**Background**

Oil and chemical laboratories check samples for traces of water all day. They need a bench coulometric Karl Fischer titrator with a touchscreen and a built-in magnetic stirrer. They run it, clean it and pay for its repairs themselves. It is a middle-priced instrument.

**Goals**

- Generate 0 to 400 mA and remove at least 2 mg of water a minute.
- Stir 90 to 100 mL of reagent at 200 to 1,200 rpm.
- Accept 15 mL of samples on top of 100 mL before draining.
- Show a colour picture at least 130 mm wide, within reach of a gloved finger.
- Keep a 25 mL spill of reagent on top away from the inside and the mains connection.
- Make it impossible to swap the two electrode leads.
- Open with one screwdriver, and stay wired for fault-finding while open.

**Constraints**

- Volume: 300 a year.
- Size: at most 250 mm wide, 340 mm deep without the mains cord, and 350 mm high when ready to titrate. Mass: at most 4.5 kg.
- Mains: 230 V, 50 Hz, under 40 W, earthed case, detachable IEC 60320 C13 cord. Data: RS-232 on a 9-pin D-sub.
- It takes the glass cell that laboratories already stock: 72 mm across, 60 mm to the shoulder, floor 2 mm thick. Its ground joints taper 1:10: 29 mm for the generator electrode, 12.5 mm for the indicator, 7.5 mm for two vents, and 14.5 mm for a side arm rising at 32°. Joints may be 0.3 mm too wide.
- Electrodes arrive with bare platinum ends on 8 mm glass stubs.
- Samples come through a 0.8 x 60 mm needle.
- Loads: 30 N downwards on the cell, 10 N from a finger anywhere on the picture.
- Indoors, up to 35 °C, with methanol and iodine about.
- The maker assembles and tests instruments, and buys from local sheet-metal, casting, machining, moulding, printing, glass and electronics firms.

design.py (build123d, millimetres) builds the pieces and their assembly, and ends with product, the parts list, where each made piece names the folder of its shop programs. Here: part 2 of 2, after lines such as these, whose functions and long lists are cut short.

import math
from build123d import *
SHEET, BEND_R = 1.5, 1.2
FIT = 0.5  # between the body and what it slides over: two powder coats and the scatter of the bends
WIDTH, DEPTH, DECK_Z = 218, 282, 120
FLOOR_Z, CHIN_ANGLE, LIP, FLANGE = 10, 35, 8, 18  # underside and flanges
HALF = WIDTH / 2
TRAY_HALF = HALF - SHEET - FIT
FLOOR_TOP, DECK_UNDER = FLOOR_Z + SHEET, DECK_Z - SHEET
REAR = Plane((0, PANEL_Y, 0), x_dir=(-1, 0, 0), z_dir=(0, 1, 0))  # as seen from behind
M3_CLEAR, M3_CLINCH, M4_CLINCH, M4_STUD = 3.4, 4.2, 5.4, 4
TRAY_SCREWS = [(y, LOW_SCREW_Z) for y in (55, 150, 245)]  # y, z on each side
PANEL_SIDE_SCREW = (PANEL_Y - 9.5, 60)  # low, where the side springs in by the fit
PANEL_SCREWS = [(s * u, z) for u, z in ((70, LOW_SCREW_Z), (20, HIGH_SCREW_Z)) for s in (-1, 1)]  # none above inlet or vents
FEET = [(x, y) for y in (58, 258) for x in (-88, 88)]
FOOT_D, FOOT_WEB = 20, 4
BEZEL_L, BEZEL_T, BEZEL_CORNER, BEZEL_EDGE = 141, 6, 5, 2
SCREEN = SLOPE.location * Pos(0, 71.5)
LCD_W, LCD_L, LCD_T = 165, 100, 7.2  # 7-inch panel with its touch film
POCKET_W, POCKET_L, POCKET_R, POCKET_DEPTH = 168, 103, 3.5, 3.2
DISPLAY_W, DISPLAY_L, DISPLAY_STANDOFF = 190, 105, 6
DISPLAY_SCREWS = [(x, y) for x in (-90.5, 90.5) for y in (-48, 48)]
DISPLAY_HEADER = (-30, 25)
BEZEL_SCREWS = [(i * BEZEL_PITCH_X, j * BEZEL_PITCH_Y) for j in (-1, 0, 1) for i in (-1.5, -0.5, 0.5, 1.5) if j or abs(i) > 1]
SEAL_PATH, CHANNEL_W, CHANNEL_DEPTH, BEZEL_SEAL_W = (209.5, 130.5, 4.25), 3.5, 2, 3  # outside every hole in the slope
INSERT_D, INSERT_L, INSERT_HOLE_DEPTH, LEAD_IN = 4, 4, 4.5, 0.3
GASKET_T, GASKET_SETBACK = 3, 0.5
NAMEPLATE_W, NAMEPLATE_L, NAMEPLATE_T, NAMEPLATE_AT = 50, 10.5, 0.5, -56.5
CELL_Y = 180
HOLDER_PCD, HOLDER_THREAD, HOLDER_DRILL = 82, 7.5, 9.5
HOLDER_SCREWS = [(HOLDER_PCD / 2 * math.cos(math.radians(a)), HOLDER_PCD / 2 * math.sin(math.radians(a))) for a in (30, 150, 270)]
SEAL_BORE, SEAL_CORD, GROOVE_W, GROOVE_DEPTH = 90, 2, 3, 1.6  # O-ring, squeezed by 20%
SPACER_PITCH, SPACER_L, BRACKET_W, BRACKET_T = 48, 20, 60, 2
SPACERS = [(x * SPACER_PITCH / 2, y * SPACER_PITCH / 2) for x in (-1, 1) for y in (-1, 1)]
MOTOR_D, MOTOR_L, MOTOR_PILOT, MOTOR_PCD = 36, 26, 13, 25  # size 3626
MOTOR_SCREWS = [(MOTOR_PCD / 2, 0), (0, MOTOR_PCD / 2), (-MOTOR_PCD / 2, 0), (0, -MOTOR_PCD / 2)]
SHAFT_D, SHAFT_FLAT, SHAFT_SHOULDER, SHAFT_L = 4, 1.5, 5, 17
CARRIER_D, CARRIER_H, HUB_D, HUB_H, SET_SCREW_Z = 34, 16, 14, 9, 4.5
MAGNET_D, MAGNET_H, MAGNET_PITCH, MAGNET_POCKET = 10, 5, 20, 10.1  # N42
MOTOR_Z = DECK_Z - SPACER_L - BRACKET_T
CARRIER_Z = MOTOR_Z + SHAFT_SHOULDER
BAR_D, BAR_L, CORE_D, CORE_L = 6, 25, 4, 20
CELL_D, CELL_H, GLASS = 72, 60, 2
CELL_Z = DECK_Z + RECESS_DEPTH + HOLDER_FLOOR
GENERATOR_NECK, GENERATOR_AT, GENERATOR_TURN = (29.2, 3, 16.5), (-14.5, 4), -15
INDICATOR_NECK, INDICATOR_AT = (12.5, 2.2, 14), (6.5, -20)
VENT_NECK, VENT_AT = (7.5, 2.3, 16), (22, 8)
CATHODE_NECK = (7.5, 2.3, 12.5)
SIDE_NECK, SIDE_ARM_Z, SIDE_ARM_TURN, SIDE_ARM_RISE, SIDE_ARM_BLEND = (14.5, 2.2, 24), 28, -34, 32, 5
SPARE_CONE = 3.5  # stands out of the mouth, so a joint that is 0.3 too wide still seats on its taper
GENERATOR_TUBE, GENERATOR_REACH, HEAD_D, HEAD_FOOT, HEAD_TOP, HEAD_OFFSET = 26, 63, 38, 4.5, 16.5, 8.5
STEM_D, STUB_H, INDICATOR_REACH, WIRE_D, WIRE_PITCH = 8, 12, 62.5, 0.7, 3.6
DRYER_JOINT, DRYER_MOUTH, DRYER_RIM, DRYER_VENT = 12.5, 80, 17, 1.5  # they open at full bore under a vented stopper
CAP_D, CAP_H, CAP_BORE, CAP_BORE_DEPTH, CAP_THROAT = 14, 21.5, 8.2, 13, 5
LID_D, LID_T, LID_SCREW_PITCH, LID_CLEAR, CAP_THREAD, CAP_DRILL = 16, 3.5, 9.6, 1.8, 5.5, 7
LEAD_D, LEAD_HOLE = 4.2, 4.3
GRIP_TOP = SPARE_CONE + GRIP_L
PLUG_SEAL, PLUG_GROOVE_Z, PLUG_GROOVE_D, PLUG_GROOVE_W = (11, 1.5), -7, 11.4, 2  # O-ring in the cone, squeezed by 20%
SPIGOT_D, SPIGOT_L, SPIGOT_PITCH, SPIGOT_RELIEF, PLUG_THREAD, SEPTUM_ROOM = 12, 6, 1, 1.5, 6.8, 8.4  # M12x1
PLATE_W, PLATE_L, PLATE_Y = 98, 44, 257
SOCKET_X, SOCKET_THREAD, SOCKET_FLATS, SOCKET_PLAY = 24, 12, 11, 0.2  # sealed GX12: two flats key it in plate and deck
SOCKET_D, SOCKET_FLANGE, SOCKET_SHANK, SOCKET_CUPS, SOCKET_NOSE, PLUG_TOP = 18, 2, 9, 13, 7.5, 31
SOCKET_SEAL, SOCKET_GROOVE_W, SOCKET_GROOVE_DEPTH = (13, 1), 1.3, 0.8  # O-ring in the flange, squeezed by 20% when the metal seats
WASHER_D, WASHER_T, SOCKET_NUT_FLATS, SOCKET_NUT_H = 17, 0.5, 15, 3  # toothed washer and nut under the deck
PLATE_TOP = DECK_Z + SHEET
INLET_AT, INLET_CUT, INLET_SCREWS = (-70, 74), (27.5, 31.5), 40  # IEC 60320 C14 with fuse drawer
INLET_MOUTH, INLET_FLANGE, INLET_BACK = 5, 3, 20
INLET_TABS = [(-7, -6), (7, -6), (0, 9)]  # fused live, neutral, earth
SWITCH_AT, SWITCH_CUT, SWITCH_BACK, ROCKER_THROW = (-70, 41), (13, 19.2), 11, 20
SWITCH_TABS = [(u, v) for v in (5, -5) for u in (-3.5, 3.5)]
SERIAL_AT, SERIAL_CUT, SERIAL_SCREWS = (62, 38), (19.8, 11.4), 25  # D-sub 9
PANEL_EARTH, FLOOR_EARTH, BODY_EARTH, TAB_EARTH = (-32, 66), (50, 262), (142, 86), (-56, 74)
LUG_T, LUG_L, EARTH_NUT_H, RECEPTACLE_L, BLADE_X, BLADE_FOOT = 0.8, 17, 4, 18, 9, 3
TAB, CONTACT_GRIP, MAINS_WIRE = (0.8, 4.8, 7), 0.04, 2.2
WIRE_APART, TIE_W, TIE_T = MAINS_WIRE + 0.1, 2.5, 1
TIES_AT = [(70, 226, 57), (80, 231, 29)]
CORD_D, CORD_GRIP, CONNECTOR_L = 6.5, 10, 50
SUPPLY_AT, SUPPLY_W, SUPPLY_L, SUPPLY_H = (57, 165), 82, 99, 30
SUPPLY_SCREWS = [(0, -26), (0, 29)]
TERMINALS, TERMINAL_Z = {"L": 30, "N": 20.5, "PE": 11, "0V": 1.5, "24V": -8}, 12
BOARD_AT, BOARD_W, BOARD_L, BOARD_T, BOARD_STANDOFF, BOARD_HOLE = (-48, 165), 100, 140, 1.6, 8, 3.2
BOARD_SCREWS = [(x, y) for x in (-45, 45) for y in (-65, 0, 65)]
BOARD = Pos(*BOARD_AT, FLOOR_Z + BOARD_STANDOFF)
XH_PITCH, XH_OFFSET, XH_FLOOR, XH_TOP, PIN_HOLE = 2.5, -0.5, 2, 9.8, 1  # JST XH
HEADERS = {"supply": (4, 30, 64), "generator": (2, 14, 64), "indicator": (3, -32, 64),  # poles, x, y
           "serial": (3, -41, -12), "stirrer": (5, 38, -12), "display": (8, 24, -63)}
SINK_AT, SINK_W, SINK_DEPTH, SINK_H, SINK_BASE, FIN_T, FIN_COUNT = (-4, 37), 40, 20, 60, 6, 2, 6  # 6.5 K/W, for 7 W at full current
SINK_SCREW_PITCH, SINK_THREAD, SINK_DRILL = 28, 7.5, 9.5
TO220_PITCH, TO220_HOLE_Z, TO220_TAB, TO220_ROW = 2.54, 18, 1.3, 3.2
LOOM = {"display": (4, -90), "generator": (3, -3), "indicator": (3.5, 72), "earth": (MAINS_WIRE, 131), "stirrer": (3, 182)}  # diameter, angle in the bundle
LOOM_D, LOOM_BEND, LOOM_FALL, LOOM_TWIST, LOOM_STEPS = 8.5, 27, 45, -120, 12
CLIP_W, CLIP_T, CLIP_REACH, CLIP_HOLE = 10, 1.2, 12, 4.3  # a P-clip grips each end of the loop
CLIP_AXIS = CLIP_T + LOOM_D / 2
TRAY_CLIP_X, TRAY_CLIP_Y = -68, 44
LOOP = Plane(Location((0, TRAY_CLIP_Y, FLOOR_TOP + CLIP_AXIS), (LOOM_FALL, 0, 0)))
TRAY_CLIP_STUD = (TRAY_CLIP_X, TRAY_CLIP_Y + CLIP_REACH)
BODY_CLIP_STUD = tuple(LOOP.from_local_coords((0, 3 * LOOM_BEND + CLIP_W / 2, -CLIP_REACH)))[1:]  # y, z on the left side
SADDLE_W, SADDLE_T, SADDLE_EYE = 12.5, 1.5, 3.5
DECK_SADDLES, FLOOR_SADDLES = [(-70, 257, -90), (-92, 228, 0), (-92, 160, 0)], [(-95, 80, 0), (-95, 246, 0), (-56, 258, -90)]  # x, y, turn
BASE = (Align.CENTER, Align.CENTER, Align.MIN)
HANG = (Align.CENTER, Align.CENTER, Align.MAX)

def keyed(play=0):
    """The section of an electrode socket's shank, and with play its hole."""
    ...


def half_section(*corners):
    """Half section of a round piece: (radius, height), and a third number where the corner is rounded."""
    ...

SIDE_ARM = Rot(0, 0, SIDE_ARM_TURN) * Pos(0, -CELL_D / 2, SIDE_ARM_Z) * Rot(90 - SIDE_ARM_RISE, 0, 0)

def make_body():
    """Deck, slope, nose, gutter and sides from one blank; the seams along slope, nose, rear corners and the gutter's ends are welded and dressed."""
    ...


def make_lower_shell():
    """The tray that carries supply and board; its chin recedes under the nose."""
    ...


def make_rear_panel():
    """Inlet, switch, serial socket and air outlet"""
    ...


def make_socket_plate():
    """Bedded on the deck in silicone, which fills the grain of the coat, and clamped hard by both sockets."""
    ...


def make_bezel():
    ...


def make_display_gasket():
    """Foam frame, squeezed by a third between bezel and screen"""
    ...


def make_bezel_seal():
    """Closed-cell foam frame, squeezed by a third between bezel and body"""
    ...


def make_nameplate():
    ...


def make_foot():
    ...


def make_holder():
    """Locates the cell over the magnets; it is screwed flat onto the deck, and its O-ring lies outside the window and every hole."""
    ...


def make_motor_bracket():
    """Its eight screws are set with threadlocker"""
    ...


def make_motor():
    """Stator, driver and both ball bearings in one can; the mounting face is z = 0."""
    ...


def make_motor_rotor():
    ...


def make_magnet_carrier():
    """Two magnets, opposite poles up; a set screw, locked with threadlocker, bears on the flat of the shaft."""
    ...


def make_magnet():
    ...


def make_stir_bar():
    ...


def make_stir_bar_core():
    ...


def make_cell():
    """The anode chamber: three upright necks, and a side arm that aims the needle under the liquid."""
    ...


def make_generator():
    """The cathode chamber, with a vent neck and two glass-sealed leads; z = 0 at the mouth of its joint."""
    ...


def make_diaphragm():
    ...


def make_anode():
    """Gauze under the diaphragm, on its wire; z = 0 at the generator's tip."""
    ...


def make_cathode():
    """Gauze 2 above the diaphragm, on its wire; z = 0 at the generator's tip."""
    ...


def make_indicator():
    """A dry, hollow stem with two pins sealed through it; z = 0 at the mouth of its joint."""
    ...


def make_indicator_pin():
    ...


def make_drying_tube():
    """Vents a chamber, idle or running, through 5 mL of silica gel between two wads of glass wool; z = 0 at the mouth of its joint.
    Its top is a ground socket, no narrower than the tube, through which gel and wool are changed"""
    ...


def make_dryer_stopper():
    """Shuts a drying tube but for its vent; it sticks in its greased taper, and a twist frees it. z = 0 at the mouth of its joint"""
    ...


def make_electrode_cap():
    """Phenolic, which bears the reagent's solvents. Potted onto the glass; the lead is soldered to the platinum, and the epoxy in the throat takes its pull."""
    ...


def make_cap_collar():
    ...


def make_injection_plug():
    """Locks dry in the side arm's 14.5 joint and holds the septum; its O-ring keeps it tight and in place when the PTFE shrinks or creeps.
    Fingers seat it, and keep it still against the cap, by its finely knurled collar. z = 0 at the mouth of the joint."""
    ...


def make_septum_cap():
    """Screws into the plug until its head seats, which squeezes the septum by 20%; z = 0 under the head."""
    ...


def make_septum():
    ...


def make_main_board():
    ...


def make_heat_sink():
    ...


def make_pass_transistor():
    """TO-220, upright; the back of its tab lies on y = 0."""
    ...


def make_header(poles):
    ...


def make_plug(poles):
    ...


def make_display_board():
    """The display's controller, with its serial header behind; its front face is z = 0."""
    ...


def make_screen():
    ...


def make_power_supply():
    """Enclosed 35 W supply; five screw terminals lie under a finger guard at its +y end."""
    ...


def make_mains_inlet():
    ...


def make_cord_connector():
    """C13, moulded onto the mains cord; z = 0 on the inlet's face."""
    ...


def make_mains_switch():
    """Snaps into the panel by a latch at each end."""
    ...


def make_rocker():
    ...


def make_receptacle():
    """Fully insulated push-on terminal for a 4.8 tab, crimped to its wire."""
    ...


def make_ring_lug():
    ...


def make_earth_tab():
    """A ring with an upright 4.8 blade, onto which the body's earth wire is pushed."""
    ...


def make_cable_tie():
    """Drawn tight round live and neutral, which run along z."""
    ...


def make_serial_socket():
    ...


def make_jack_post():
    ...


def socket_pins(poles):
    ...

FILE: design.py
def make_electrode_socket(poles):
    """Sealed GX12 panel socket; z = 0 under its flange, which seats on the plate both inside and outside its O-ring."""
    groove = SOCKET_SEAL[0] / 2
    with BuildPart() as socket:
        revolve(half_section((groove, 0), (groove, SOCKET_GROOVE_DEPTH), (groove + SOCKET_GROOVE_W, SOCKET_GROOVE_DEPTH), (groove + SOCKET_GROOVE_W, 0),
                             (SOCKET_D / 2, 0), (SOCKET_D / 2, SOCKET_FLANGE), (SOCKET_THREAD / 2, SOCKET_FLANGE),
                             (SOCKET_THREAD / 2, SOCKET_NOSE), (4.5, SOCKET_NOSE), (4.5, 0)), Axis.Z)
        extrude(keyed(), -SOCKET_SHANK)
        with Locations((0, 4.2)):
            Box(1.2, 1.2, SOCKET_NOSE, align=BASE)  # key
        with Locations((0, 0, -SOCKET_CUPS)), Locations(*socket_pins(poles)):
            Cylinder(0.6, SOCKET_CUPS + 5, align=BASE)
    return socket.part


def make_electrode_plug(poles):
    """GX12 cable plug, without its coupling ring; z = 0 under the socket's flange."""
    with BuildPart() as plug:
        revolve(half_section((0, 0.5), (4.45, 0.5), (4.45, SOCKET_NOSE), (5.3, SOCKET_NOSE), (5.3, SOCKET_NOSE + 1.5), (4.5, SOCKET_NOSE + 1.5), (4.5, 12),
                             (5.8, 12), (5.8, 22), (4, 26), (4, PLUG_TOP), (LEAD_HOLE / 2, PLUG_TOP), (LEAD_HOLE / 2, 22), (0, 22)), Axis.Z)
        with Locations((0, 0, PLUG_TOP - 4)), GridLocations(9, 0, 2, 1):
            Box(3.5, 4, 4, align=BASE)  # cable clamp
        with Locations((0, 4.2)):
            Box(1.4, 1.4, SOCKET_NOSE, align=BASE, mode=Mode.SUBTRACT)
        with Locations(*socket_pins(poles)):
            Cylinder(0.6, 6, align=BASE, mode=Mode.SUBTRACT)
    return plug.part


def make_coupling_ring():
    with BuildPart() as ring:
        revolve(half_section((SOCKET_THREAD / 2, 3), (7.5, 3), (7.5, 10), (6.5, 11), (4.6, 11), (4.6, SOCKET_NOSE + 1.5), (SOCKET_THREAD / 2, SOCKET_NOSE + 1.5)), Axis.Z)
        with Locations((0, 0, 4)), PolarLocations(7.6, 18):
            Cylinder(0.5, 5, align=BASE, mode=Mode.SUBTRACT)
    return ring.part


def make_cable_saddle(*leads):
    """Its releasable tie is drawn tight round the leads, which run side by side along y."""
    wide, high = sum(LOOM[lead][0] for lead in leads), max(LOOM[lead][0] for lead in leads)
    with BuildPart() as saddle:
        Box(SADDLE_W, SADDLE_W, SADDLE_T, align=BASE)
        with BuildSketch(Plane.XZ), Locations((0, SADDLE_EYE)):
            for band, mode in ((TIE_T, Mode.ADD), (0, Mode.SUBTRACT)):
                if len(leads) > 1:
                    SlotOverall(wide + 2 * band, high + 2 * band, mode=mode)
                else:
                    Circle(high / 2 + band, mode=mode)
        extrude(amount=TIE_W / 2, both=True)
        with Locations((0, 0, SADDLE_EYE + (high + TIE_T) / 2)):
            Box(4, TIE_W + 2, 4, align=BASE)  # pawl
    return saddle.part


def make_loom_clip():
    """P-clip, drawn shut by its nut; the stud stands on the origin, and the loom runs along y."""
    with BuildPart() as clip:
        with BuildSketch(Plane.XZ):
            with Locations((-CLIP_W / 2, 0)):
                Rectangle(CLIP_REACH + CLIP_W / 2 - CLIP_T, 2 * CLIP_T, align=Align.MIN)
            with Locations((CLIP_REACH, CLIP_AXIS)):
                Circle(CLIP_AXIS)
                Circle(LOOM_D / 2, mode=Mode.SUBTRACT)
        extrude(amount=CLIP_W / 2, both=True)
        Hole(CLIP_HOLE / 2)
    return clip.part


def make_loom_tie():
    """Drawn tight round the loom, which runs along z."""
    with BuildPart() as tie:
        Cylinder(LOOM_D / 2 + TIE_T, TIE_W)
        Hole(LOOM_D / 2)
        with Locations((LOOM_D / 2 + TIE_T / 2, 0)):
            Box(4, 4, TIE_W + 2, align=(Align.MIN, Align.CENTER, Align.CENTER))  # pawl
    return tie.part


def loom_path():
    """The free loop, from the body's clip across the bay and back to the tray's."""
    with BuildLine() as path:
        corner = JernArc((SHEET + CLIP_AXIS - HALF, 3 * LOOM_BEND), (0, -1), LOOM_BEND, 90)
        upper = Line(corner @ 1, (0, 2 * LOOM_BEND))
        bight = JernArc(upper @ 1, (1, 0), LOOM_BEND, -180)
        Line(bight @ 1, (TRAY_CLIP_X + CLIP_W / 2, 0))
    return LOOP * path.wire()


# ---------------------------------------------------------------- standard parts
def make_pan_screw(d, length):
    """ISO 7045."""
    head, high = {1.6: (3.2, 1.3), 3: (5.6, 2.4), 4: (8, 3.1)}[d]
    with BuildPart() as screw:
        revolve(half_section((0, -length), (0.38 * d, -length), (d / 2, 0.12 * d - length), (d / 2, 0), (head / 2, 0), (head / 2, high, high / 2), (0, high)), Axis.Z)
        with Locations((0, 0, high)), PolarLocations(0, 2, angular_range=180):
            Box(head / 2, d / 5, high / 2, align=HANG, mode=Mode.SUBTRACT)
    return screw.part


def make_set_screw():
    with BuildPart() as screw:
        revolve(half_section((0, -5), (1.15, -5), (1.5, -4.65), (1.5, 0), (0, 0)), Axis.Z)
        with BuildSketch():
            RegularPolygon(0.75, 6, major_radius=False)
        extrude(amount=-1.5, mode=Mode.SUBTRACT)
    return screw.part


def make_nut(d, flats, high):
    with BuildPart() as nut:
        with BuildSketch():
            RegularPolygon(flats / 2, 6, major_radius=False)
            Circle(d / 2, mode=Mode.SUBTRACT)
        extrude(amount=high)
    return nut.part


def make_toothed_nut(d, flats, high):
    """Its captive toothed washer locks it and bites into the metal."""
    with BuildPart() as nut:
        with BuildSketch():
            Circle(flats / 2 + 0.5)
            with PolarLocations(flats / 2 + 0.5, 10):
                Rectangle(d / 2, 0.6, mode=Mode.SUBTRACT)
        extrude(amount=d / 5)
        with BuildSketch():
            RegularPolygon(flats / 2, 6, major_radius=False)
        extrude(amount=high)
        Hole(d / 2)
    return nut.part


def make_sleeve(bore, outside, length, align=BASE):
    """Standoffs and inserts."""
    with BuildPart() as sleeve:
        Cylinder(outside / 2, length, align=align)
        Hole(bore / 2)
    return sleeve.part


def make_o_ring(bore, cord):
    with BuildPart() as ring:
        Torus((bore + cord) / 2, cord / 2)
    return ring.part


def make_socket_washer():
    """Its inner teeth lock the socket's nut."""
    with BuildPart() as washer:
        with BuildSketch():
            Circle(WASHER_D / 2)
            Circle((SOCKET_THREAD + SOCKET_PLAY) / 2, mode=Mode.SUBTRACT)
            with PolarLocations(SOCKET_THREAD / 2, 10):
                Rectangle(2.4, 1.2, mode=Mode.SUBTRACT)
        extrude(amount=WASHER_T)
    return washer.part


def make_lock_nut():
    """ISO 10511 M4."""
    with BuildPart() as nut:
        add(make_nut(4, 7, 3.2))
        with Locations((0, 0, 3.2)):
            Cone(3.3, 2.8, 1.8, align=BASE)
        Hole(2)
    return nut.part


def make_clinch_nut(d, shank, outside, high):
    with BuildPart() as nut:
        Cylinder(outside / 2, high, align=BASE)
        Cylinder(shank / 2, 0.9, align=HANG)
        Hole(d / 2)
    return nut.part


def make_stud(d, length):
    with BuildPart() as stud:
        Cylinder(d / 2, length, align=BASE)
        chamfer(stud.edges().sort_by(Axis.Z)[-1], 0.12 * d)
    return stud.part


# ---------------------------------------------------------------- where things stand
FLIP = Rot(180, 0, 0)
UP, DOWN, LEFT, RIGHT, FRONT, BACK = (0, 0, 1), (0, 0, -1), (-1, 0, 0), (1, 0, 0), (0, -1, 0), (0, 1, 0)


def on_rear(at, out=0):
    return REAR.location * Pos(*at, out)


def on_side(sign, at, x):
    """On a side wall, z pointing outward."""
    return Pos(sign * x, *at) * Rot(0, sign * 90, 0)


def on_axis(z, at=(0, 0)):
    return Pos(at[0], CELL_Y + at[1], z)


def on_board(x, y):
    return BOARD * Pos(x, y, BOARD_T)


CELL = on_axis(CELL_Z)
GENERATOR = CELL * Pos(*GENERATOR_AT, CELL_H + GENERATOR_NECK[2]) * Rot(0, 0, GENERATOR_TURN)
GENERATOR_TIP = GENERATOR * Pos(0, 0, -GENERATOR_REACH)
INDICATOR = CELL * Pos(*INDICATOR_AT, CELL_H + INDICATOR_NECK[2])
CAPS = [GENERATOR * Pos(0, HEAD_OFFSET, HEAD_TOP), INDICATOR * Pos(0, 0, SPARE_CONE)]
DRYERS = [GENERATOR * Pos(0, -HEAD_OFFSET, HEAD_TOP + CATHODE_NECK[2]), CELL * Pos(*VENT_AT, CELL_H + VENT_NECK[2])]  # cathode, anode
PORT = CELL * SIDE_ARM * Pos(0, 0, SIDE_NECK[2])
BAR = on_axis(CELL_Z + GLASS + BAR_D / 2)
DISPLAY = SCREEN * Pos(0, 0, -DISPLAY_STANDOFF)
SOCKETS = [Pos(x, PLATE_Y, PLATE_TOP) for x in (-SOCKET_X, SOCKET_X)]  # generator, indicator
SUPPLY = Pos(*SUPPLY_AT, FLOOR_TOP)
SINK = on_board(*SINK_AT)
JACKS = {name: on_board(x, y) for name, (poles, x, y) in HEADERS.items()} | {"screen": DISPLAY * Pos(*DISPLAY_HEADER, -BOARD_T) * FLIP}
TABS = [on_rear(INLET_AT, -INLET_BACK) * Pos(*at) for at in INLET_TABS] + [on_rear(SWITCH_AT, -SWITCH_BACK) * Pos(*at) for at in SWITCH_TABS]
CORD = on_rear(INLET_AT, INLET_FLANGE) * Pos(0, INLET_MOUTH)
# earth studs, on bare metal: z = 0 on the inner face of rear panel, lower shell and body
EARTHS = [on_rear(PANEL_EARTH, -SHEET) * FLIP, Pos(*FLOOR_EARTH, FLOOR_TOP), on_side(-1, BODY_EARTH, HALF - SHEET) * FLIP, Pos(*TAB_EARTH, FLOOR_TOP)]
UPPER_NUT = Pos(0, 0, LUG_T + EARTH_NUT_H)  # the inlet's earth has a nut of its own
LUGS = [EARTHS[0] * Rot(0, 0, -90), EARTHS[0] * UPPER_NUT * Rot(0, 0, 90),
        *[EARTHS[1] * Pos(0, 0, k * LUG_T) * Rot(0, 0, turn) for k, turn in enumerate((180, -55, -95))], EARTHS[2] * Rot(0, 0, 90)]
BLADE = EARTHS[3] * Pos(BLADE_X, 0, BLADE_FOOT) * FLIP
TIES = [Pos(*TIES_AT[0]) * FLIP, Pos(*TIES_AT[1]) * Rot(100, 0, 0)]
SADDLES = [Pos(x, y, DECK_UNDER) * Rot(0, 0, turn) * FLIP for x, y, turn in DECK_SADDLES] + [Pos(x, y, FLOOR_TOP) * Rot(0, 0, turn) for x, y, turn in FLOOR_SADDLES]
CLIPS = [Plane((SHEET - HALF, *BODY_CLIP_STUD), x_dir=LOOP.z_dir, z_dir=RIGHT).location, Pos(*TRAY_CLIP_STUD, FLOOR_TOP) * Rot(0, 0, -90)]
LOOM_PATH = loom_path()
LOOM_STOPS = [Plane(LOOM_PATH @ (k / LOOM_STEPS), x_dir=LOOP.z_dir, z_dir=LOOM_PATH % (k / LOOM_STEPS)).location for k in range(LOOM_STEPS + 1)]

if __name__ == "__main__":
    m3x5, m3x6, m3x8 = (make_pan_screw(3, length) for length in (5, 6, 8))
    m3_nut, m3_clinch = make_nut(3, 5.5, 2.4), make_clinch_nut(3, M3_CLINCH, 6.3, 1.5)
    header, plug = ({poles: make(poles) for poles in (2, 3, 4, 5, 8)} for make in (make_header, make_plug))
    sides = (-1, 1)

    def copies(piece, places):
        return [place * piece for place in places]

    assembly = Compound(children=[
        Location() * make_lower_shell(),  # Lower shell-1
        Location() * make_body(),  # Body-1
        Location() * make_rear_panel(),  # Rear panel-1
        *copies(make_clinch_nut(4, M4_CLINCH, 7.9, 2), [Pos(*at, FLOOR_TOP) for at in FEET]),  # Foot nut
        *copies(make_foot(), [Pos(*at, FLOOR_Z) for at in FEET]),  # Foot
        *copies(make_pan_screw(4, 8), [Pos(*at, FLOOR_Z - FOOT_WEB) * FLIP for at in FEET]),  # Foot screw
        *copies(m3_clinch, [on_side(s, at, TRAY_HALF - SHEET) * FLIP for at in TRAY_SCREWS + [PANEL_SIDE_SCREW] for s in sides]),  # Clinch nut
        *copies(m3_clinch, [on_rear(at, -2 * SHEET) * FLIP for at in PANEL_SCREWS[:2]] + [on_rear(at, -SHEET) * FLIP for at in PANEL_SCREWS[2:]]),  # Clinch nut
        *copies(m3_clinch, [on_rear(INLET_AT, -SHEET) * Pos(s * INLET_SCREWS / 2, 0) * FLIP for s in sides]),  # Clinch nut
        *copies(m3x6, [on_side(s, at, HALF) for at in TRAY_SCREWS + [PANEL_SIDE_SCREW] for s in sides]),  # Case screw
        *copies(m3x6, [on_rear(at) for at in PANEL_SCREWS[:2]] + [on_rear(at, FIT + SHEET) for at in PANEL_SCREWS[2:]]),  # Case screw

        SCREEN * make_bezel(),  # Bezel-1
        *copies(make_sleeve(3, INSERT_D, INSERT_L, HANG), [SCREEN * Pos(*at) * FLIP for at in BEZEL_SCREWS]),  # Insert
        *copies(m3x5, [SCREEN * Pos(*at, -SHEET) * FLIP for at in BEZEL_SCREWS]),  # Bezel screw
        SCREEN * Pos(0, NAMEPLATE_AT, BEZEL_T) * make_nameplate(),  # Nameplate-1
        SCREEN * Pos(0, 0, POCKET_DEPTH - GASKET_T) * make_display_gasket(),  # Display gasket-1
        SCREEN * Pos(0, 0, CHANNEL_DEPTH - GASKET_T) * make_bezel_seal(),  # Bezel seal-1
        DISPLAY * make_screen(),  # Screen-1
        DISPLAY * make_display_board(),  # Display board-1
        *copies(make_sleeve(3, M3_CLINCH, DISPLAY_STANDOFF), [SCREEN * Pos(*at) * FLIP for at in DISPLAY_SCREWS]),  # Display standoff
        *copies(m3x6, [DISPLAY * Pos(*at, -BOARD_T) * FLIP for at in DISPLAY_SCREWS]),  # Display screw

        on_axis(DECK_Z) * make_holder(),  # Holder-1
        on_axis(DECK_Z + GROOVE_DEPTH / 2) * make_o_ring(SEAL_BORE, SEAL_CORD),  # Holder seal-1
        *copies(m3x8, [on_axis(DECK_UNDER, at) * FLIP for at in HOLDER_SCREWS]),  # Holder screw
        *copies(make_sleeve(3, M3_CLINCH, SPACER_L), [on_axis(DECK_Z, at) * FLIP for at in SPACERS]),  # Stirrer spacer
        on_axis(MOTOR_Z) * make_motor_bracket(),  # Motor bracket-1
        *copies(m3x8, [on_axis(MOTOR_Z, at) * FLIP for at in SPACERS]),  # Bracket screw
        on_axis(MOTOR_Z) * make_motor(),  # Motor-1
        on_axis(MOTOR_Z) * make_motor_rotor(),  # Motor rotor-1
        *copies(m3x6, [on_axis(MOTOR_Z + BRACKET_T, at) for at in MOTOR_SCREWS]),  # Motor screw
        on_axis(CARRIER_Z) * make_magnet_carrier(),  # Magnet carrier-1
        on_axis(CARRIER_Z + SET_SCREW_Z, (0, -SHAFT_FLAT - 5)) * Rot(90, 0, 0) * make_set_screw(),  # Set screw-1
        *copies(make_magnet(), [on_axis(CARRIER_Z + CARRIER_H - MAGNET_H, (s * MAGNET_PITCH / 2, 0)) for s in sides]),  # Magnet

        CELL * make_cell(),  # Cell-1
        BAR * make_stir_bar(),  # Stir bar-1
        BAR * make_stir_bar_core(),  # Stir bar core-1
        GENERATOR * make_generator(),  # Generator-1
        GENERATOR_TIP * make_diaphragm(),  # Diaphragm-1
        GENERATOR_TIP * make_anode(),  # Anode-1
        GENERATOR_TIP * make_cathode(),  # Cathode-1
        INDICATOR * make_indicator(),  # Indicator-1
        *copies(make_indicator_pin(), [INDICATOR * Pos(s * WIRE_PITCH / 2, 0, -INDICATOR_REACH - 6) for s in sides]),  # Indicator pin
        *copies(make_drying_tube(), DRYERS),  # Drying tube
        *copies(make_dryer_stopper(), [at * Pos(0, 0, DRYER_MOUTH) for at in DRYERS]),  # Dryer stopper
        *copies(make_electrode_cap(), CAPS),  # Electrode cap
        *copies(make_cap_collar(), [cap * Pos(0, 0, CAP_H) for cap in CAPS]),  # Cap collar
        *copies(make_pan_screw(1.6, 8), [cap * Pos(s * LID_SCREW_PITCH / 2, 0, CAP_H + LID_T) for cap in CAPS for s in sides]),  # Collar screw
        PORT * make_injection_plug(),  # Injection plug-1
        PORT * Pos(0, 0, PLUG_GROOVE_Z) * make_o_ring(*PLUG_SEAL),  # Port seal-1
        PORT * Pos(0, 0, GRIP_TOP - SEPTUM_ROOM) * make_septum(),  # Septum-1
        PORT * Pos(0, 0, GRIP_TOP) * make_septum_cap(),  # Septum cap-1

        Pos(0, PLATE_Y, DECK_Z) * make_socket_plate(),  # Socket plate-1
        *copies(make_o_ring(*SOCKET_SEAL), [at * Pos(0, 0, SOCKET_GROOVE_DEPTH / 2) for at in SOCKETS]),  # Socket seal
        SOCKETS[0] * make_electrode_socket(2),  # Generator socket-1
        SOCKETS[1] * make_electrode_socket(3),  # Indicator socket-1
        *copies(make_socket_washer(), [at * Pos(0, 0, -2 * SHEET) * FLIP for at in SOCKETS]),  # Socket washer
        *copies(make_nut(SOCKET_THREAD, SOCKET_NUT_FLATS, SOCKET_NUT_H), [at * Pos(0, 0, -2 * SHEET - WASHER_T) * FLIP for at in SOCKETS]),  # Socket nut
        SOCKETS[0] * make_electrode_plug(2),  # Generator plug-1
        SOCKETS[1] * make_electrode_plug(3),  # Indicator plug-1
        SOCKETS[0] * make_coupling_ring(),  # Generator plug ring-1
        SOCKETS[1] * make_coupling_ring(),  # Indicator plug ring-1

        on_rear(INLET_AT) * make_mains_inlet(),  # Mains inlet-1
        *copies(m3x8, [on_rear(INLET_AT, INLET_FLANGE) * Pos(s * INLET_SCREWS / 2, 0) for s in sides]),  # Inlet screw
        CORD * make_cord_connector(),  # Cord connector-1
        on_rear(SWITCH_AT) * make_mains_switch(),  # Mains switch-1
        on_rear(SWITCH_AT) * Rot(-ROCKER_THROW / 2, 0, 0) * make_rocker(),  # Rocker-1
        *copies(make_receptacle(), TABS + [BLADE]),  # Receptacle
        *copies(make_cable_tie(), TIES),  # Cable tie
        on_rear(SERIAL_AT) * make_serial_socket(),  # Serial socket-1
        *copies(make_jack_post(), [on_rear(SERIAL_AT, 1) * Pos(s * SERIAL_SCREWS / 2, 0) for s in sides]),  # Jack post
        *copies(m3_nut, [on_rear(SERIAL_AT, -SHEET) * Pos(s * SERIAL_SCREWS / 2, 0) * FLIP * Rot(0, 0, 30) for s in sides]),  # Nut
        *copies(make_stud(4, 15), [at * Pos(0, 0, -SHEET) for at in EARTHS]),  # Earth stud
        *copies(make_ring_lug(), LUGS),  # Ring lug
        EARTHS[3] * make_earth_tab(),  # Earth tab-1
        *copies(make_toothed_nut(4, 7, EARTH_NUT_H), [at * Pos(0, 0, LUG_T) for at in (LUGS[0], LUGS[1], LUGS[4], LUGS[5], EARTHS[3])]),  # Earth nut
        *copies(make_cable_saddle("generator", "indicator"), SADDLES[:-1]),  # Cable saddle
        SADDLES[-1] * make_cable_saddle("generator"),  # Lead saddle-1
        *copies(make_stud(4, 12), [at * Pos(0, 0, -SHEET) for at in CLIPS]),  # Clip stud
        *copies(make_loom_clip(), CLIPS),  # Loom clip
        *copies(make_lock_nut(), [at * Pos(0, 0, 2 * CLIP_T) for at in CLIPS]),  # Clip nut
        *copies(make_loom_tie(), LOOM_STOPS[2:-1:2]),  # Loom tie

        SUPPLY * make_power_supply(),  # Power supply-1
        *copies(m3x5, [SUPPLY * Pos(*at, -SHEET) * FLIP for at in SUPPLY_SCREWS]),  # Supply screw
        *copies(make_sleeve(3, M3_CLINCH, BOARD_STANDOFF), [BOARD * Pos(*at, -BOARD_STANDOFF) for at in BOARD_SCREWS]),  # Board standoff
        BOARD * make_main_board(),  # Main board-1
        *copies(m3x6, [on_board(*at) for at in BOARD_SCREWS]),  # Board screw
        SINK * make_heat_sink(),  # Heat sink-1
        SINK * make_pass_transistor(),  # Pass transistor-1
        *copies(m3x8, [SINK * Pos(s * SINK_SCREW_PITCH / 2, SINK_BASE / 2, -BOARD_T) * FLIP for s in sides]),  # Sink screw
        SINK * Pos(0, -TO220_TAB, TO220_HOLE_Z) * Rot(90, 0, 0) * m3x6,  # Transistor screw-1
        JACKS["generator"] * header[2],  # Header 2p-1
        *copies(header[3], [JACKS["indicator"], JACKS["serial"]]),  # Header 3p
        JACKS["supply"] * header[4],  # Header 4p-1
        JACKS["stirrer"] * header[5],  # Header 5p-1
        *copies(header[8], [JACKS["display"], JACKS["screen"]]),  # Header 8p
        JACKS["generator"] * plug[2],  # Plug 2p-1
        *copies(plug[3], [JACKS["indicator"], JACKS["serial"]]),  # Plug 3p
        JACKS["supply"] * plug[4],  # Plug 4p-1
        JACKS["stirrer"] * plug[5],  # Plug 5p-1
        *copies(plug[8], [JACKS["display"], JACKS["screen"]]),  # Plug 8p
    ])

    # ------------------------------------------------------------ product
    def named(piece, *numbers):
        return [f"{piece}-{n}" for n in numbers]

    def every(piece, count):
        return named(piece, *range(1, count + 1))

    def made(folder, material, finish):
        return {"folder": folder, "material": material, "finish": finish}

    def bought(name, finish, material, grams, *threads):
        return {"bought": name, "finish": finish, "material": material, "grams": grams} | ({"threads": list(threads)} if threads else {})

    def thread(male, d, pitch, at, z0, z1):
        return {"male": male, "d": d, "pitch": pitch, "from": [*at, z0], "to": [*at, z1]}

    def spot(place, x=0, y=0, z=0):
        return list((place * Pos(x, y, z)).position)

    def way(place, sign=1):
        return list(Plane(place).z_dir * sign)

    def put(names, toward, travel):
        return {"put": [names] if isinstance(names, str) else names, "from": list(toward), "travel": travel}

    def group(name, *steps):
        return {"group": name, "steps": [{"put": [steps[0]]}, *steps[1:]]}

    def cable(d, colour, *stops):
        """Each stop is a point and the way the cable runs there, on the frame unless a body is named first."""
        return {"d": d, "finish": colour, "through": [[s[0] if len(s) == 3 else "frame", list(s[-2]), list(Vector(*s[-1]).normalized())] for s in stops]}

    def drape(*points):
        """Stops for a cable that hangs freely through the points."""
        return [(p, tuple(Vector(*b) - Vector(*a))) for a, p, b in zip(points, points[1:], points[2:])]

    def jack(name, x=0):
        return spot(JACKS[name], x, XH_OFFSET, XH_TOP)

    def from_tab(k):
        return (spot(TABS[k], z=-TAB[2]), FRONT), (spot(TABS[k], z=-RECEPTACLE_L), FRONT)

    def from_lug(k):
        return [(spot(LUGS[k], x, 0, 2.1), tuple(Plane(LUGS[k]).x_dir)) for x in (LUG_L - 10, LUG_L)]

    def tied(k, side):
        return spot(TIES[k], side * WIRE_APART / 2), way(TIES[k])

    def from_terminal(name, side=0):
        return [(spot(SUPPLY, TERMINALS[name] + side * WIRE_APART / 2, SUPPLY_L / 2 + y, TERMINAL_Z), BACK) for y in (-4, 2)]

    def into(stops):
        return [(point, [-v for v in heading]) for point, heading in stops[::-1]]

    def eye(k, name):
        """The stop of the generator's or the indicator's lead in a saddle; the last one holds the generator's alone."""
        side = 0 if k == len(SADDLES) - 1 else {"generator": LOOM["indicator"][0] / 2, "indicator": -LOOM["generator"][0] / 2}[name]
        return spot(SADDLES[k], side, 0, SADDLE_EYE), tuple(Plane(SADDLES[k]).y_dir)

    def loomed(name, colour, in_body, in_tray):
        """A lead that runs through the body, both clips and the loop between them, and on through the tray."""
        d, angle = LOOM[name]
        stops = [at * Rot(0, 0, angle + LOOM_TWIST * k / LOOM_STEPS) * Pos((LOOM_D - d) / 2, 0) for k, at in enumerate(LOOM_STOPS)]
        stops = [stops[0] * Pos(0, 0, -CLIP_W), *stops, stops[-1] * Pos(0, 0, CLIP_W)]
        return cable(d, colour, *in_body, *[(spot(at), way(at)) for at in stops], *in_tray)

    GREY, BLACK, WHITE, SHEATH = "#464c4e paint", "black plastic", "white plastic", "grey plastic"
    BROWN, BLUE, EARTH, RED = "#7a4a22 plastic", "#2455c0 plastic", "#8fb52a plastic", "#c0281e plastic"
    GENERATOR_UNIT = "Karl Fischer generator electrode with diaphragm, ground joint 29, 400 mA"
    INDICATOR_UNIT = "double platinum pin indicator electrode, ground joint 12.5"
    MOTOR_UNIT = "brushless DC motor 3626, 12 V 3 W, 2400 rpm, 8 mN m, with driver and tachometer"
    DISPLAY_UNIT = "7-inch serial touch display 800 x 480, 12 V 4 W"
    SWITCH_UNIT = "rocker switch, two poles, 250 V 6 A"
    BAR_UNIT = f"glass-sheathed magnetic stir bar {BAR_L} x {BAR_D}"
    DRYER_UNIT = "refillable glass drying tube 14 x 94, cone 7.5, socket 12.5 with vented stopper, filled with indicating silica gel"
    SADDLE_UNIT = f"self-adhesive nylon saddle {SADDLE_W} x {SADDLE_W} with releasable tie"
    OUT, IN = way(SCREEN), way(SCREEN, -1)
    GENERATOR_PARTS = ["Generator-1", "Diaphragm-1", "Anode-1", "Cathode-1"]
    INDICATOR_PARTS = ["Indicator-1", *every("Indicator pin", 2)]
    BODY_SADDLES, TRAY_SADDLES = every("Cable saddle", 3), [*named("Cable saddle", 4, 5), "Lead saddle-1"]
    BOARD_JACKS = ["2p-1", "3p-1", "3p-2", "4p-1", "5p-1", "8p-1"]

    def capped(k, name, parts):
        return {"group": name, "steps": [{"put": parts}, put(f"Electrode cap-{k}", UP, 20), put(f"Cap collar-{k}", UP, 10), put(named("Collar screw", 2 * k - 1, 2 * k), UP, 12)]}

    product = {
        "name": "TitraLab-875 coulometric Karl Fischer titrator",
        "yearly": 300,
        "pieces": {
            "Body": made("body", "steel DC01", GREY),
            "Lower shell": made("lower_shell", "steel DC01", GREY),
            "Rear panel": made("rear_panel", "steel DC01", GREY),
            "Socket plate": made("socket_plate", "steel DC01", "#2c2e30 paint"),
            "Bezel": made("bezel", "ABS V0", "#17181c plastic"),
            "Nameplate": made("nameplate", "ABS", WHITE),
            "Display gasket": made("display_gasket", "foam", "black rubber"),
            "Bezel seal": made("bezel_seal", "foam", "black rubber"),
            "Holder": made("holder", "acetal (POM)", WHITE) | {"threads": [thread(False, 3, 0.5, at, 0, HOLDER_THREAD) for at in HOLDER_SCREWS]},
            "Motor bracket": made("motor_bracket", "aluminium 5052-H32", "aluminium"),
            "Magnet carrier": made("magnet_carrier", "aluminium 6061-T6", "aluminium"),
            "Electrode cap": made("electrode_cap", "phenolic laminate", BLACK),
            "Cap collar": made("cap_collar", "phenolic laminate", BLACK),
            "Injection plug": made("injection_plug", "PTFE", WHITE) | {"threads": [thread(False, SPIGOT_D, SPIGOT_PITCH, (0, 0), GRIP_TOP, GRIP_TOP - PLUG_THREAD)]},
            "Septum cap": made("septum_cap", "PTFE", WHITE) | {"threads": [thread(True, SPIGOT_D, SPIGOT_PITCH, (0, 0), -SPIGOT_RELIEF, -SPIGOT_L)]},
            "Septum": made("septum", "silicone", "white rubber"),
            "Main board": made("main_board", "FR4", "green"),
            "Heat sink": made("heat_sink", "aluminium 6063-T6", "black anodised aluminium"),

            "Cell": bought("borosilicate Karl Fischer titration cell 72 x 60, four ground necks", "clear", "glass", 111),
            "Generator": bought(GENERATOR_UNIT, "clear", "glass", 37),
            "Diaphragm": bought(GENERATOR_UNIT, "#e6e2cf plastic", "ceramic", 1.6),
            "Anode": bought(GENERATOR_UNIT, "chrome", "platinum", 1),
            "Cathode": bought(GENERATOR_UNIT, "chrome", "platinum", 0.5),
            "Indicator": bought(INDICATOR_UNIT, "clear", "glass", 7.8),
            "Indicator pin": bought(INDICATOR_UNIT, "chrome", "platinum", 0.28),
            "Drying tube": bought(DRYER_UNIT, "clear", "glass", 15) | {"inside": "#3a4fb0 plastic"},
            "Dryer stopper": bought(DRYER_UNIT, "clear", "glass", 7.8),
            "Stir bar": bought(BAR_UNIT, "clear", "glass", 0.9),
            "Stir bar core": bought(BAR_UNIT, "blackened steel", "alnico magnet", 1.8),
            "Motor": bought(MOTOR_UNIT, "zinc steel", "steel", 76, *[thread(False, 3, 0.5, at, 0, -5) for at in MOTOR_SCREWS]),
            "Motor rotor": bought(MOTOR_UNIT, "stainless steel", "steel", 4.5),
            "Holder seal": {"bought": f"ORING {SEAL_BORE}x{SEAL_CORD}", "material": "silicone", "finish": "white rubber"},
            **{name: {"bought": f"ORING {bore}x{cord}", "material": "silicone", "finish": "white rubber"} for name, (bore, cord) in (("Port seal", PLUG_SEAL), ("Socket seal", SOCKET_SEAL))},
            "Magnet": {"bought": f"MAGNET {MAGNET_D}x{MAGNET_H}"},
            "Screen": bought(DISPLAY_UNIT, "#8f9fdc plastic", "glass", 215),
            "Display board": bought(DISPLAY_UNIT, "#1f6b3a plastic", "FR4", 85),
            "Power supply": bought("enclosed power supply LRS-35-24, 230 V to 24 V 1.5 A 35 W, with terminal cover", "aluminium", "aluminium", 230,
                                   *[thread(False, 3, 0.5, at, 0, 5) for at in SUPPLY_SCREWS]),
            "Mains inlet": bought("mains inlet IEC 60320 C14, 250 V 10 A, with fuse 5 x 20 T1A in its drawer", BLACK, "PA6-GF30 V0", 16),
            "Cord connector": bought("mains cord H05VV-F 3G0.75 with moulded IEC 60320 C13 connector and strain relief", BLACK, "PVC", 32),
            "Mains switch": bought(SWITCH_UNIT, BLACK, "PA6 V0", 4),
            "Rocker": bought(SWITCH_UNIT, RED, "PA6 V0", 1),
            "Receptacle": bought("fully insulated push-on terminal 4.8 x 0.8", "#b8322a plastic", "PA6 V0", 0.7),
            "Ring lug": bought("crimp ring terminal M4", "zinc steel", "copper", 0.8),
            "Earth nut": bought("nut M4 with captive toothed washer", "zinc steel", "steel", 0.9, thread(False, 4, 0.7, (0, 0), 0, EARTH_NUT_H)),
            "Earth tab": bought("ring terminal M4 with upright push-on tab 4.8 x 0.8", "zinc steel", "brass", 0.7),
            **{name: bought("cable tie 2.5 x 100, cut short", WHITE, "PA6", 0.1) for name in ("Cable tie", "Loom tie")},
            "Socket washer": bought("internally toothed lock washer 12.2 x 17 x 0.5 for GX12", "zinc steel", "steel", 0.4),
            "Serial socket": bought("D-sub 9 socket with solder cups", "zinc steel", "steel", 6),
            "Jack post": bought("D-sub jack post M3 x 6", "chrome", "brass", 1, thread(True, 3, 0.5, (0, 0), 0, -6)),
            "Socket nut": bought("panel nut M12x1 for GX12", "chrome", "brass", 2, thread(False, SOCKET_THREAD, 1, (0, 0), 0, SOCKET_NUT_H)),
            **{f"{name} {part}": entry for name, poles in (("Generator", 2), ("Indicator", 3)) for part, entry in (
                ("socket", bought(f"sealed GX12 panel socket, {poles} poles, 5 A, shank with two flats, flange with O-ring groove", "chrome", "brass", 8,
                                  thread(True, SOCKET_THREAD, 1, (0, 0), 0, -SOCKET_SHANK), thread(True, SOCKET_THREAD, 1, (0, 0), SOCKET_FLANGE, SOCKET_NOSE))),
                ("plug", bought(f"GX12 cable plug, {poles} poles, 5 A", "chrome", "brass", 7)),
                ("plug ring", bought(f"GX12 cable plug, {poles} poles, 5 A", "chrome", "brass", 3, thread(False, SOCKET_THREAD, 1, (0, 0), 3, SOCKET_NOSE + 1))))},
            **{f"Header {poles}p": bought(f"JST XH header B{poles}B-XH-A, 3 A", WHITE, "PA6 V0", 0.15 * poles) for poles in header},
            **{f"Plug {poles}p": bought(f"JST XH crimp plug XHP-{poles}, 3 A", WHITE, "PA6 V0", 0.15 * poles) for poles in plug},
            "Pass transistor": bought("MOSFET IRF540N, TO-220", BLACK, "epoxy", 2),
            "Cable saddle": bought(f"{SADDLE_UNIT}, round two leads", WHITE, "PA6", 0.6),
            "Lead saddle": bought(f"{SADDLE_UNIT}, round one lead", WHITE, "PA6", 0.6),
            "Loom clip": bought(f"nylon P-clip {LOOM_D} x {CLIP_W} for M4", WHITE, "PA6", 0.8),
            "Foot": bought("screw-on rubber foot 20 x 10 with steel washer", "black rubber", "rubber", 3),

            "Foot screw": {"bought": "ISO7045 M4x8"},
            **{name: {"bought": "ISO7045 M3x5"} for name in ("Bezel screw", "Supply screw")},
            **{name: {"bought": "ISO7045 M3x6"} for name in ("Case screw", "Display screw", "Motor screw", "Board screw", "Transistor screw")},
            **{name: {"bought": "ISO7045 M3x8"} for name in ("Holder screw", "Bracket screw", "Inlet screw", "Sink screw")},
            "Collar screw": {"bought": "ISO7045 M1.6x8", "material": "stainless steel 316", "finish": "blackened steel"},  # A4, black oxide
            "Set screw": {"bought": "ISO4026 M3x5"},
            "Nut": {"bought": "ISO4032 M3"},
            "Clinch nut": {"bought": "CLINCH M3"},
            "Foot nut": {"bought": "CLINCH M4"},
            "Insert": {"bought": f"INSERT M3x{INSERT_L}"},
            "Earth stud": {"bought": "STUD M4x15"},
            "Clip stud": {"bought": "STUD M4x12"},
            "Clip nut": {"bought": "ISO10511 M4"},
            "Display standoff": {"bought": f"STANDOFF M3x{DISPLAY_STANDOFF}"},
            "Board standoff": {"bought": f"STANDOFF M3x{BOARD_STANDOFF}"},
            "Stirrer spacer": {"bought": f"STANDOFF M3x{SPACER_L}"},
        },
        "bodies": {
            "frame": ["Lower shell-1"],
            "rotor": ["Motor rotor-1", "Magnet carrier-1", "Set screw-1", *every("Magnet", 2)],
            "stir bar": ["Stir bar-1", "Stir bar core-1"],
            "rocker": ["Rocker-1"],
        },
        "joins": [
            # self-clinching: the sheet flows into a groove under the knurl; drawn as plain shanks
            *[[nut, "Lower shell-1", "press"] for nut in every("Foot nut", 4) + named("Clinch nut", *range(1, 7), 9, 10) + every("Board standoff", 6) + named("Earth stud", 2, 4) + ["Clip stud-2"]],
            *[[nut, "Rear panel-1", "press"] for nut in named("Clinch nut", 7, 8, *range(11, 15)) + ["Earth stud-1"]],
            *[[post, "Body-1", "press"] for post in every("Display standoff", 4) + every("Stirrer spacer", 4) + ["Earth stud-3", "Clip stud-1"]],
            # knurled brass inserts, melted in; drawn at the size of the hole
            *[[insert, "Bezel-1", "press"] for insert in every("Insert", len(BEZEL_SCREWS))],
            *[[magnet, "Magnet carrier-1", "glue"] for magnet in every("Magnet", 2)],
            ["Nameplate-1", "Bezel-1", "glue"], ["Display gasket-1", "Bezel-1", "glue"], ["Bezel seal-1", "Bezel-1", "glue"], ["Socket plate-1", "Body-1", "glue"],
            *[[saddle, "Body-1", "glue"] for saddle in BODY_SADDLES], *[[saddle, "Lower shell-1", "glue"] for saddle in TRAY_SADDLES],
            # electrodes and drying tubes sit in greased tapers; the plug is twisted home by hand until its taper locks
            ["Cell-1", "Holder-1", "rests"], ["Generator-1", "Cell-1", "rests"], ["Indicator-1", "Cell-1", "rests"], ["Injection plug-1", "Cell-1", "press"],
            ["Drying tube-1", "Generator-1", "rests"], ["Drying tube-2", "Cell-1", "rests"], *[[f"Dryer stopper-{k}", f"Drying tube-{k}", "rests"] for k in (1, 2)],
            ["Electrode cap-1", "Generator-1", "glue"], ["Electrode cap-2", "Indicator-1", "glue"],
            ["Mains switch-1", "Rear panel-1", "snap"],
            # connector, receptacles and plugs hold by their sprung contacts and pull off by hand
            ["Cord connector-1", "Mains inlet-1", "press"],
            *[[f"Receptacle-{k + 1}", "Mains inlet-1" if k < len(INLET_TABS) else "Mains switch-1", "press"] for k in range(len(TABS))],
            ["Receptacle-8", "Earth tab-1", "press"],
            *[[f"Plug {name}", f"Header {name}", "press"] for name in BOARD_JACKS + ["8p-2"]],
            *[[f"Header {name}", "Main board-1", "solder"] for name in BOARD_JACKS], ["Pass transistor-1", "Main board-1", "solder"],
            ["Header 8p-2", "Display board-1", "solder"],  # the display is sold with it fitted
        ],
        "joints": [
            {"name": "stirrer", "type": "hinge", "on": "frame", "moves": "rotor", "at": spot(on_axis(MOTOR_Z)), "axis": UP},
            # the bar has no bearing: it lies loose on the glass, and the field centres it
            {"name": "stir bar", "type": "hinge", "on": "frame", "moves": "stir bar", "at": spot(BAR), "axis": UP},
            {"name": "mains", "type": "hinge", "on": "frame", "moves": "rocker", "at": spot(on_rear(SWITCH_AT)), "axis": LEFT, "range": [0, ROCKER_THROW],
             "holds_by": ["Rocker-1", "Mains switch-1"]},  # by the over-centre spring inside the switch
        ],
        # no gears: the magnets drag the bar through two floors; it slips at about 3 mN m and needs 0.8 at 1200 rpm
        "couples": [{"follows": "stir bar", "drive": "stirrer", "ratio": 1, "between": ["Stir bar core-1", "Magnet-1"]}],
        "drives": [{"joint": "stirrer", "by": ["Motor-1", "Motor rotor-1"], "rated": 0.008, "peak": 0.02, "speed": 7200, "brake": False}],
        # Mains 230 V 0.2 A: cord, fused inlet, two-pole rocker (which cuts everything), supply. Earth: inlet, rear panel, lower shell, supply, its 0 V, body.
        # 24 V 1.5 A from the supply to J1: generator current source (Q1, 0 to 400 mA, J2; Q4 holds it off) and the 12 V converter.
        # 12 V 1 A from U2: stirrer motor with its own driver (J4: supply, speed, tachometer, direction), display (J5: supply, serial link), amplifier, U11.
        # 5 V 0.1 A from U3: beeper and U4. 3.3 V 0.06 A from U4: controller, converters, memory, RS-232 driver (J6).
        # Floating 5 V 0.03 A from U11, and 3.3 V from U13: the indicator's excitation and converter (J3; its screen lies on the floating ground only).
        "cables": [
            # electrode leads, two cores each
            cable(LEAD_D, "black rubber", (spot(CAPS[0], z=STUB_H + 2.2), UP), (spot(CAPS[0], z=CAP_H + LID_T), UP),
                  *drape((-14, 192, 241), (-4, 193, 260), (20, 200, 272), (37, 224, 260), (24, 258, 236), (-4, 272, 213), (-22, 263, 176), (-24, 257, 150)),
                  (spot(SOCKETS[0], z=PLUG_TOP), DOWN), (spot(SOCKETS[0], z=22), DOWN)),
            cable(LEAD_D, "black rubber", (spot(CAPS[1], z=STUB_H + 2), UP), (spot(CAPS[1], z=CAP_H + LID_T), UP),
                  *drape((8, 160, 224), (-2, 162, 249), (-4, 189, 271), (13, 231, 255), (29, 252, 214), (30, 257, 180), (24, 257, 150)),
                  (spot(SOCKETS[1], z=PLUG_TOP), DOWN), (spot(SOCKETS[1], z=22), DOWN)),
            # detachable mains cord; the rest of it, with its wall plug, is left off
            cable(CORD_D, "black rubber", (spot(CORD, z=CORD_GRIP), BACK), (spot(CORD, z=CONNECTOR_L), BACK),
                  *drape((55, 330, 82), (98, 385, 92), (152, 412, 80), (192, 405, 55), (226, 383, 28), (268, 356, 8), (300, 335, 0)), ((310, 330, CORD_D / 2 + 0.2), (5, -3, 0))),
            # live and neutral, 0.75 mm2: inlet to switch, switch to supply; each pair is tied, so that a wire that comes loose stays by its terminal
            cable(MAINS_WIRE, BROWN, *from_tab(0), tied(0, 1), *into(from_tab(3))),
            cable(MAINS_WIRE, BLUE, *from_tab(1), tied(0, -1), *into(from_tab(4))),
            cable(MAINS_WIRE, BROWN, *from_tab(5), tied(1, 1), *into(from_terminal("L"))),
            cable(MAINS_WIRE, BLUE, *from_tab(6), tied(1, -1), *into(from_terminal("N"))),
            # protective earth: inlet to rear panel, to lower shell, and from there to the supply, to its 0 V, and by a push-on terminal to the body
            cable(MAINS_WIRE, EARTH, *from_tab(2), ((55, 229, 90), LEFT), ((37, 256, 102), (-0.3, 1, 0)), *into(from_lug(0))),
            cable(MAINS_WIRE, EARTH, *from_lug(1), ((19, 266, 26), DOWN), *into(from_lug(2))),
            cable(MAINS_WIRE, EARTH, *from_lug(3), *into(from_terminal("PE"))),
            cable(MAINS_WIRE, EARTH, *from_lug(4), *into(from_terminal("0V", 1))),
            loomed("earth", EARTH, from_lug(5),
                   [((-86, 53, 29), (-0.1, 1, 0.9)), ((-72, 70, 41), (1, 0.5, 0.3)), (spot(BLADE, z=-RECEPTACLE_L), DOWN), (spot(BLADE, z=-TAB[2]), DOWN)]),
            # 24 V and its return
            cable(2, RED, *from_terminal("24V"), ((37, 227, 29), (-1, 0, 0.5)), ((-4, 226, 46), LEFT), (jack("supply", -1.5 * XH_PITCH), DOWN)),
            cable(2, BLACK, *from_terminal("0V", -1), ((43, 231, 29), (-1, 0, 0.5)), ((-2, 230, 42), LEFT), (jack("supply", 1.5 * XH_PITCH), DOWN)),
            # The body's five leads, all insulated for 105 C, are one tied loom. With its loop the body lifts off and lies on its left side beside the tray,
            # still plugged in; the clips take any pull, and the loop is too short to reach the heat sink or the mains.
            # Generator pair, twisted, and indicator pair, screened: tied along the left edge of the deck and of the floor.
            loomed("generator", RED, [(spot(SOCKETS[0], z=-SOCKET_CUPS), DOWN), ((-37, 256, 97), LEFT), *[eye(k, "generator") for k in (0, 1, 2)]],
                   [((-91, 58, 17), (-0.4, 1, 0)), eye(3, "generator"), ((-98, 100, 15), BACK), ((-98, 228, 15), BACK), eye(4, "generator"),
                    ((-79, 259, 16.5), RIGHT), eye(5, "generator"), ((-38, 254, 27), (0.3, -0.3, 1)), ((-35, 240, 41), FRONT), (jack("generator"), DOWN)]),
            loomed("indicator", SHEATH, [(spot(SOCKETS[1], z=-SOCKET_CUPS), DOWN), ((9, 259, 95), LEFT), ((-36, 261, 102), (-1, 0, 0.4)), *[eye(k, "indicator") for k in (0, 1, 2)]],
                   [((-94, 56, 17), (-0.4, 1, 0)), eye(3, "indicator"), ((-101.5, 100, 15), BACK), ((-101.5, 228, 15), BACK), eye(4, "indicator"),
                    ((-94, 260, 29), (0.2, 0, 1)), ((-86, 244, 44), (0.4, -1, 0)), (jack("indicator"), DOWN)]),
            # stirrer motor, display, serial port
            loomed("stirrer", BLACK, [(spot(on_axis(MOTOR_Z), 0, -MOTOR_D / 2 - 2.5, 4 - MOTOR_L), FRONT), ((-20, 142, 78), LEFT), ((-78, 138, 90), (-1, -0.3, 0.1))],
                   [((-88, 62, 28), (0, 1, 0.6)), ((-68, 92, 43), (1, 0.7, 0.1)), ((-22, 126, 47), (0.6, 1, 0)), (jack("stirrer"), DOWN)]),
            loomed("display", SHEATH, [(jack("screen"), IN), ((-48, 116, 72), (-1, 0.6, 0.2)), ((-80, 126, 91), (-1, -0.2, 0.3))],
                   [((-87, 62, 21), (0, 1, 0.4)), ((-66, 85, 33), (1, 0.4, 0.4)), ((-38, 97, 44), (1, 0.3, 0)), (jack("display"), DOWN)]),
            cable(3, SHEATH, (spot(on_rear(SERIAL_AT, -8)), FRONT), ((-92, 232, 54), (-0.2, -1, 0.1)), ((-90, 174, 48), FRONT), (jack("serial"), DOWN)),
        ],
        "order": [
            {"put": ["Lower shell-1"]},
            put(every("Foot nut", 4), UP, 10), put(named("Clinch nut", 1, 3, 5), RIGHT, 10), put(named("Clinch nut", 2, 4, 6), LEFT, 10), put(named("Clinch nut", 9, 10), FRONT, 10),
            put(every("Board standoff", 6) + named("Earth stud", 2, 4) + ["Clip stud-2"], DOWN, 20), put(TRAY_SADDLES, UP, 40),
            put(every("Foot", 4), DOWN, 10), put(every("Foot screw", 4), DOWN, 20),
            put("Power supply-1", UP, 40), put(every("Supply screw", 2), DOWN, 15),
            *[put(lug, UP, 20) for lug in named("Ring lug", 3, 4, 5)], put("Earth tab-1", UP, 20), put(named("Earth nut", 3, 5), UP, 20),
            group("cooler", "Heat sink-1", put("Pass transistor-1", FRONT, 10), put("Transistor screw-1", FRONT, 15)),
            group("board", "Main board-1", put([f"Header {name}" for name in BOARD_JACKS], UP, 10), put("@cooler", UP, 15), put(every("Sink screw", 2), DOWN, 15)),
            put("@board", UP, 40), put(every("Board screw", 6), UP, 20),
            group("rear", "Rear panel-1", put("Clinch nut-7", RIGHT, 10), put("Clinch nut-8", LEFT, 10), put(named("Clinch nut", *range(11, 15)), FRONT, 10),
                  put("Earth stud-1", BACK, 20), put(["Mains inlet-1", "Serial socket-1"], BACK, 35), put(["Mains switch-1", "Rocker-1"], BACK, 25),
                  put(every("Inlet screw", 2) + every("Jack post", 2), BACK, 15), put(every("Nut", 2), FRONT, 15),
                  put("Ring lug-1", FRONT, 20), put("Earth nut-1", FRONT, 20), put(every("Receptacle", 5), FRONT, 15)),
            put("@rear", BACK, 60), put(named("Case screw", 9, 10), BACK, 15),
            # the wires that come from the lower shell are fixed to the panel once it stands
            put("Ring lug-2", FRONT, 20), put("Earth nut-2", FRONT, 20), {"put": named("Receptacle", 6, 7), "path": [[0, -30, 0], [0, 0, 90]]},
            {"put": every("Cable tie", 2), "in_place": "tied"},
            group("bezel", "Bezel-1", put(every("Insert", len(BEZEL_SCREWS)), IN, 10), put(["Display gasket-1", "Bezel seal-1"], IN, 10), put("Nameplate-1", OUT, 10)),
            group("holder", "Holder-1", put("Holder seal-1", DOWN, 10)),
            group("magnet rotor", "Magnet carrier-1", put(every("Magnet", 2), UP, 10)),
            group("stirrer", "Motor bracket-1", put(["Motor-1", "Motor rotor-1"], DOWN, 25), put(every("Motor screw", 4), UP, 15),
                  put("@magnet rotor", UP, 20), put("Set screw-1", FRONT, 15)),
            {"group": "display", "steps": [{"put": ["Display board-1", "Screen-1"]}, put("Header 8p-2", IN, 10)]},
            group("top", "Body-1", put(every("Display standoff", 4), OUT, 10), put(every("Stirrer spacer", 4), UP, 25), put(["Earth stud-3", "Clip stud-1"], LEFT, 20),
                  put("@bezel", OUT, 15), put(every("Bezel screw", len(BEZEL_SCREWS)), IN, 15), put("@display", IN, 20), put(every("Display screw", 4), IN, 15),
                  put("@holder", UP, 15), put(every("Holder screw", 3), DOWN, 15),
                  put("@stirrer", DOWN, 40), put(every("Bracket screw", 4), DOWN, 15), put("Socket plate-1", UP, 20), put(every("Socket seal", 2), UP, 10),
                  put(["Generator socket-1", "Indicator socket-1"], UP, 20), put(every("Socket washer", 2), DOWN, 110), put(every("Socket nut", 2) + BODY_SADDLES, DOWN, 110),
                  put(["Ring lug-6", "Loom clip-1"], RIGHT, 20), put(["Earth nut-4", "Clip nut-1"], RIGHT, 20), put("Plug 8p-2", IN, 15)),
            # the body lies on its left side beside the tray while its loom is tied, clipped to the floor and plugged in
            {"put": every("Loom tie", 5), "in_place": "tied"}, put("Loom clip-2", UP, 20), put("Clip nut-2", UP, 20),
            put([f"Plug {name}" for name in BOARD_JACKS] + ["Receptacle-8"], UP, 15),
            put("@top", UP, 120), put(named("Case screw", 11, 12), BACK, 15), put(named("Case screw", 1, 3, 5, 7), LEFT, 15), put(named("Case screw", 2, 4, 6, 8), RIGHT, 15),
            put("Cell-1", UP, 20),
            {"put": ["Stir bar-1", "Stir bar core-1"], "path": [[0, 0, 10], [*GENERATOR_AT, 0], [0, 0, 80]]},
            capped(1, "generator", GENERATOR_PARTS), put("@generator", UP, 70),
            capped(2, "indicator", INDICATOR_PARTS), put("@indicator", UP, 75),
            group("port", "Injection plug-1", put("Port seal-1", way(PORT, -1), 10), put("Septum-1", way(PORT), 10), put("Septum cap-1", way(PORT), 15)), put("@port", way(PORT), 25),
            put(every("Drying tube", 2) + every("Dryer stopper", 2), UP, 20),
            put(["Generator plug-1", "Generator plug ring-1"], UP, 15), put(["Indicator plug-1", "Indicator plug ring-1"], UP, 15),
            put("Cord connector-1", BACK, 25),
        ],
        "show": [
            {"move": {"mains": ROCKER_THROW}, "seconds": 0.3},
            {"light": True, "seconds": 0.4},
            {"move": {"stirrer": 4800}, "seconds": 4, "steady": True},
        ],
        "carries": [{"on": ["Holder-1"], "newtons": 30}],  # the filled cell, and the hand that seats an electrode
        "spec": {"grams": 3800, "volts": 230, "watts": 30, "size": [WIDTH, None, None],
                 "loads": [{"on": "Screen-1", "newtons": 10, "way": IN, "at": spot(DISPLAY, z=LCD_T)}]},
    }
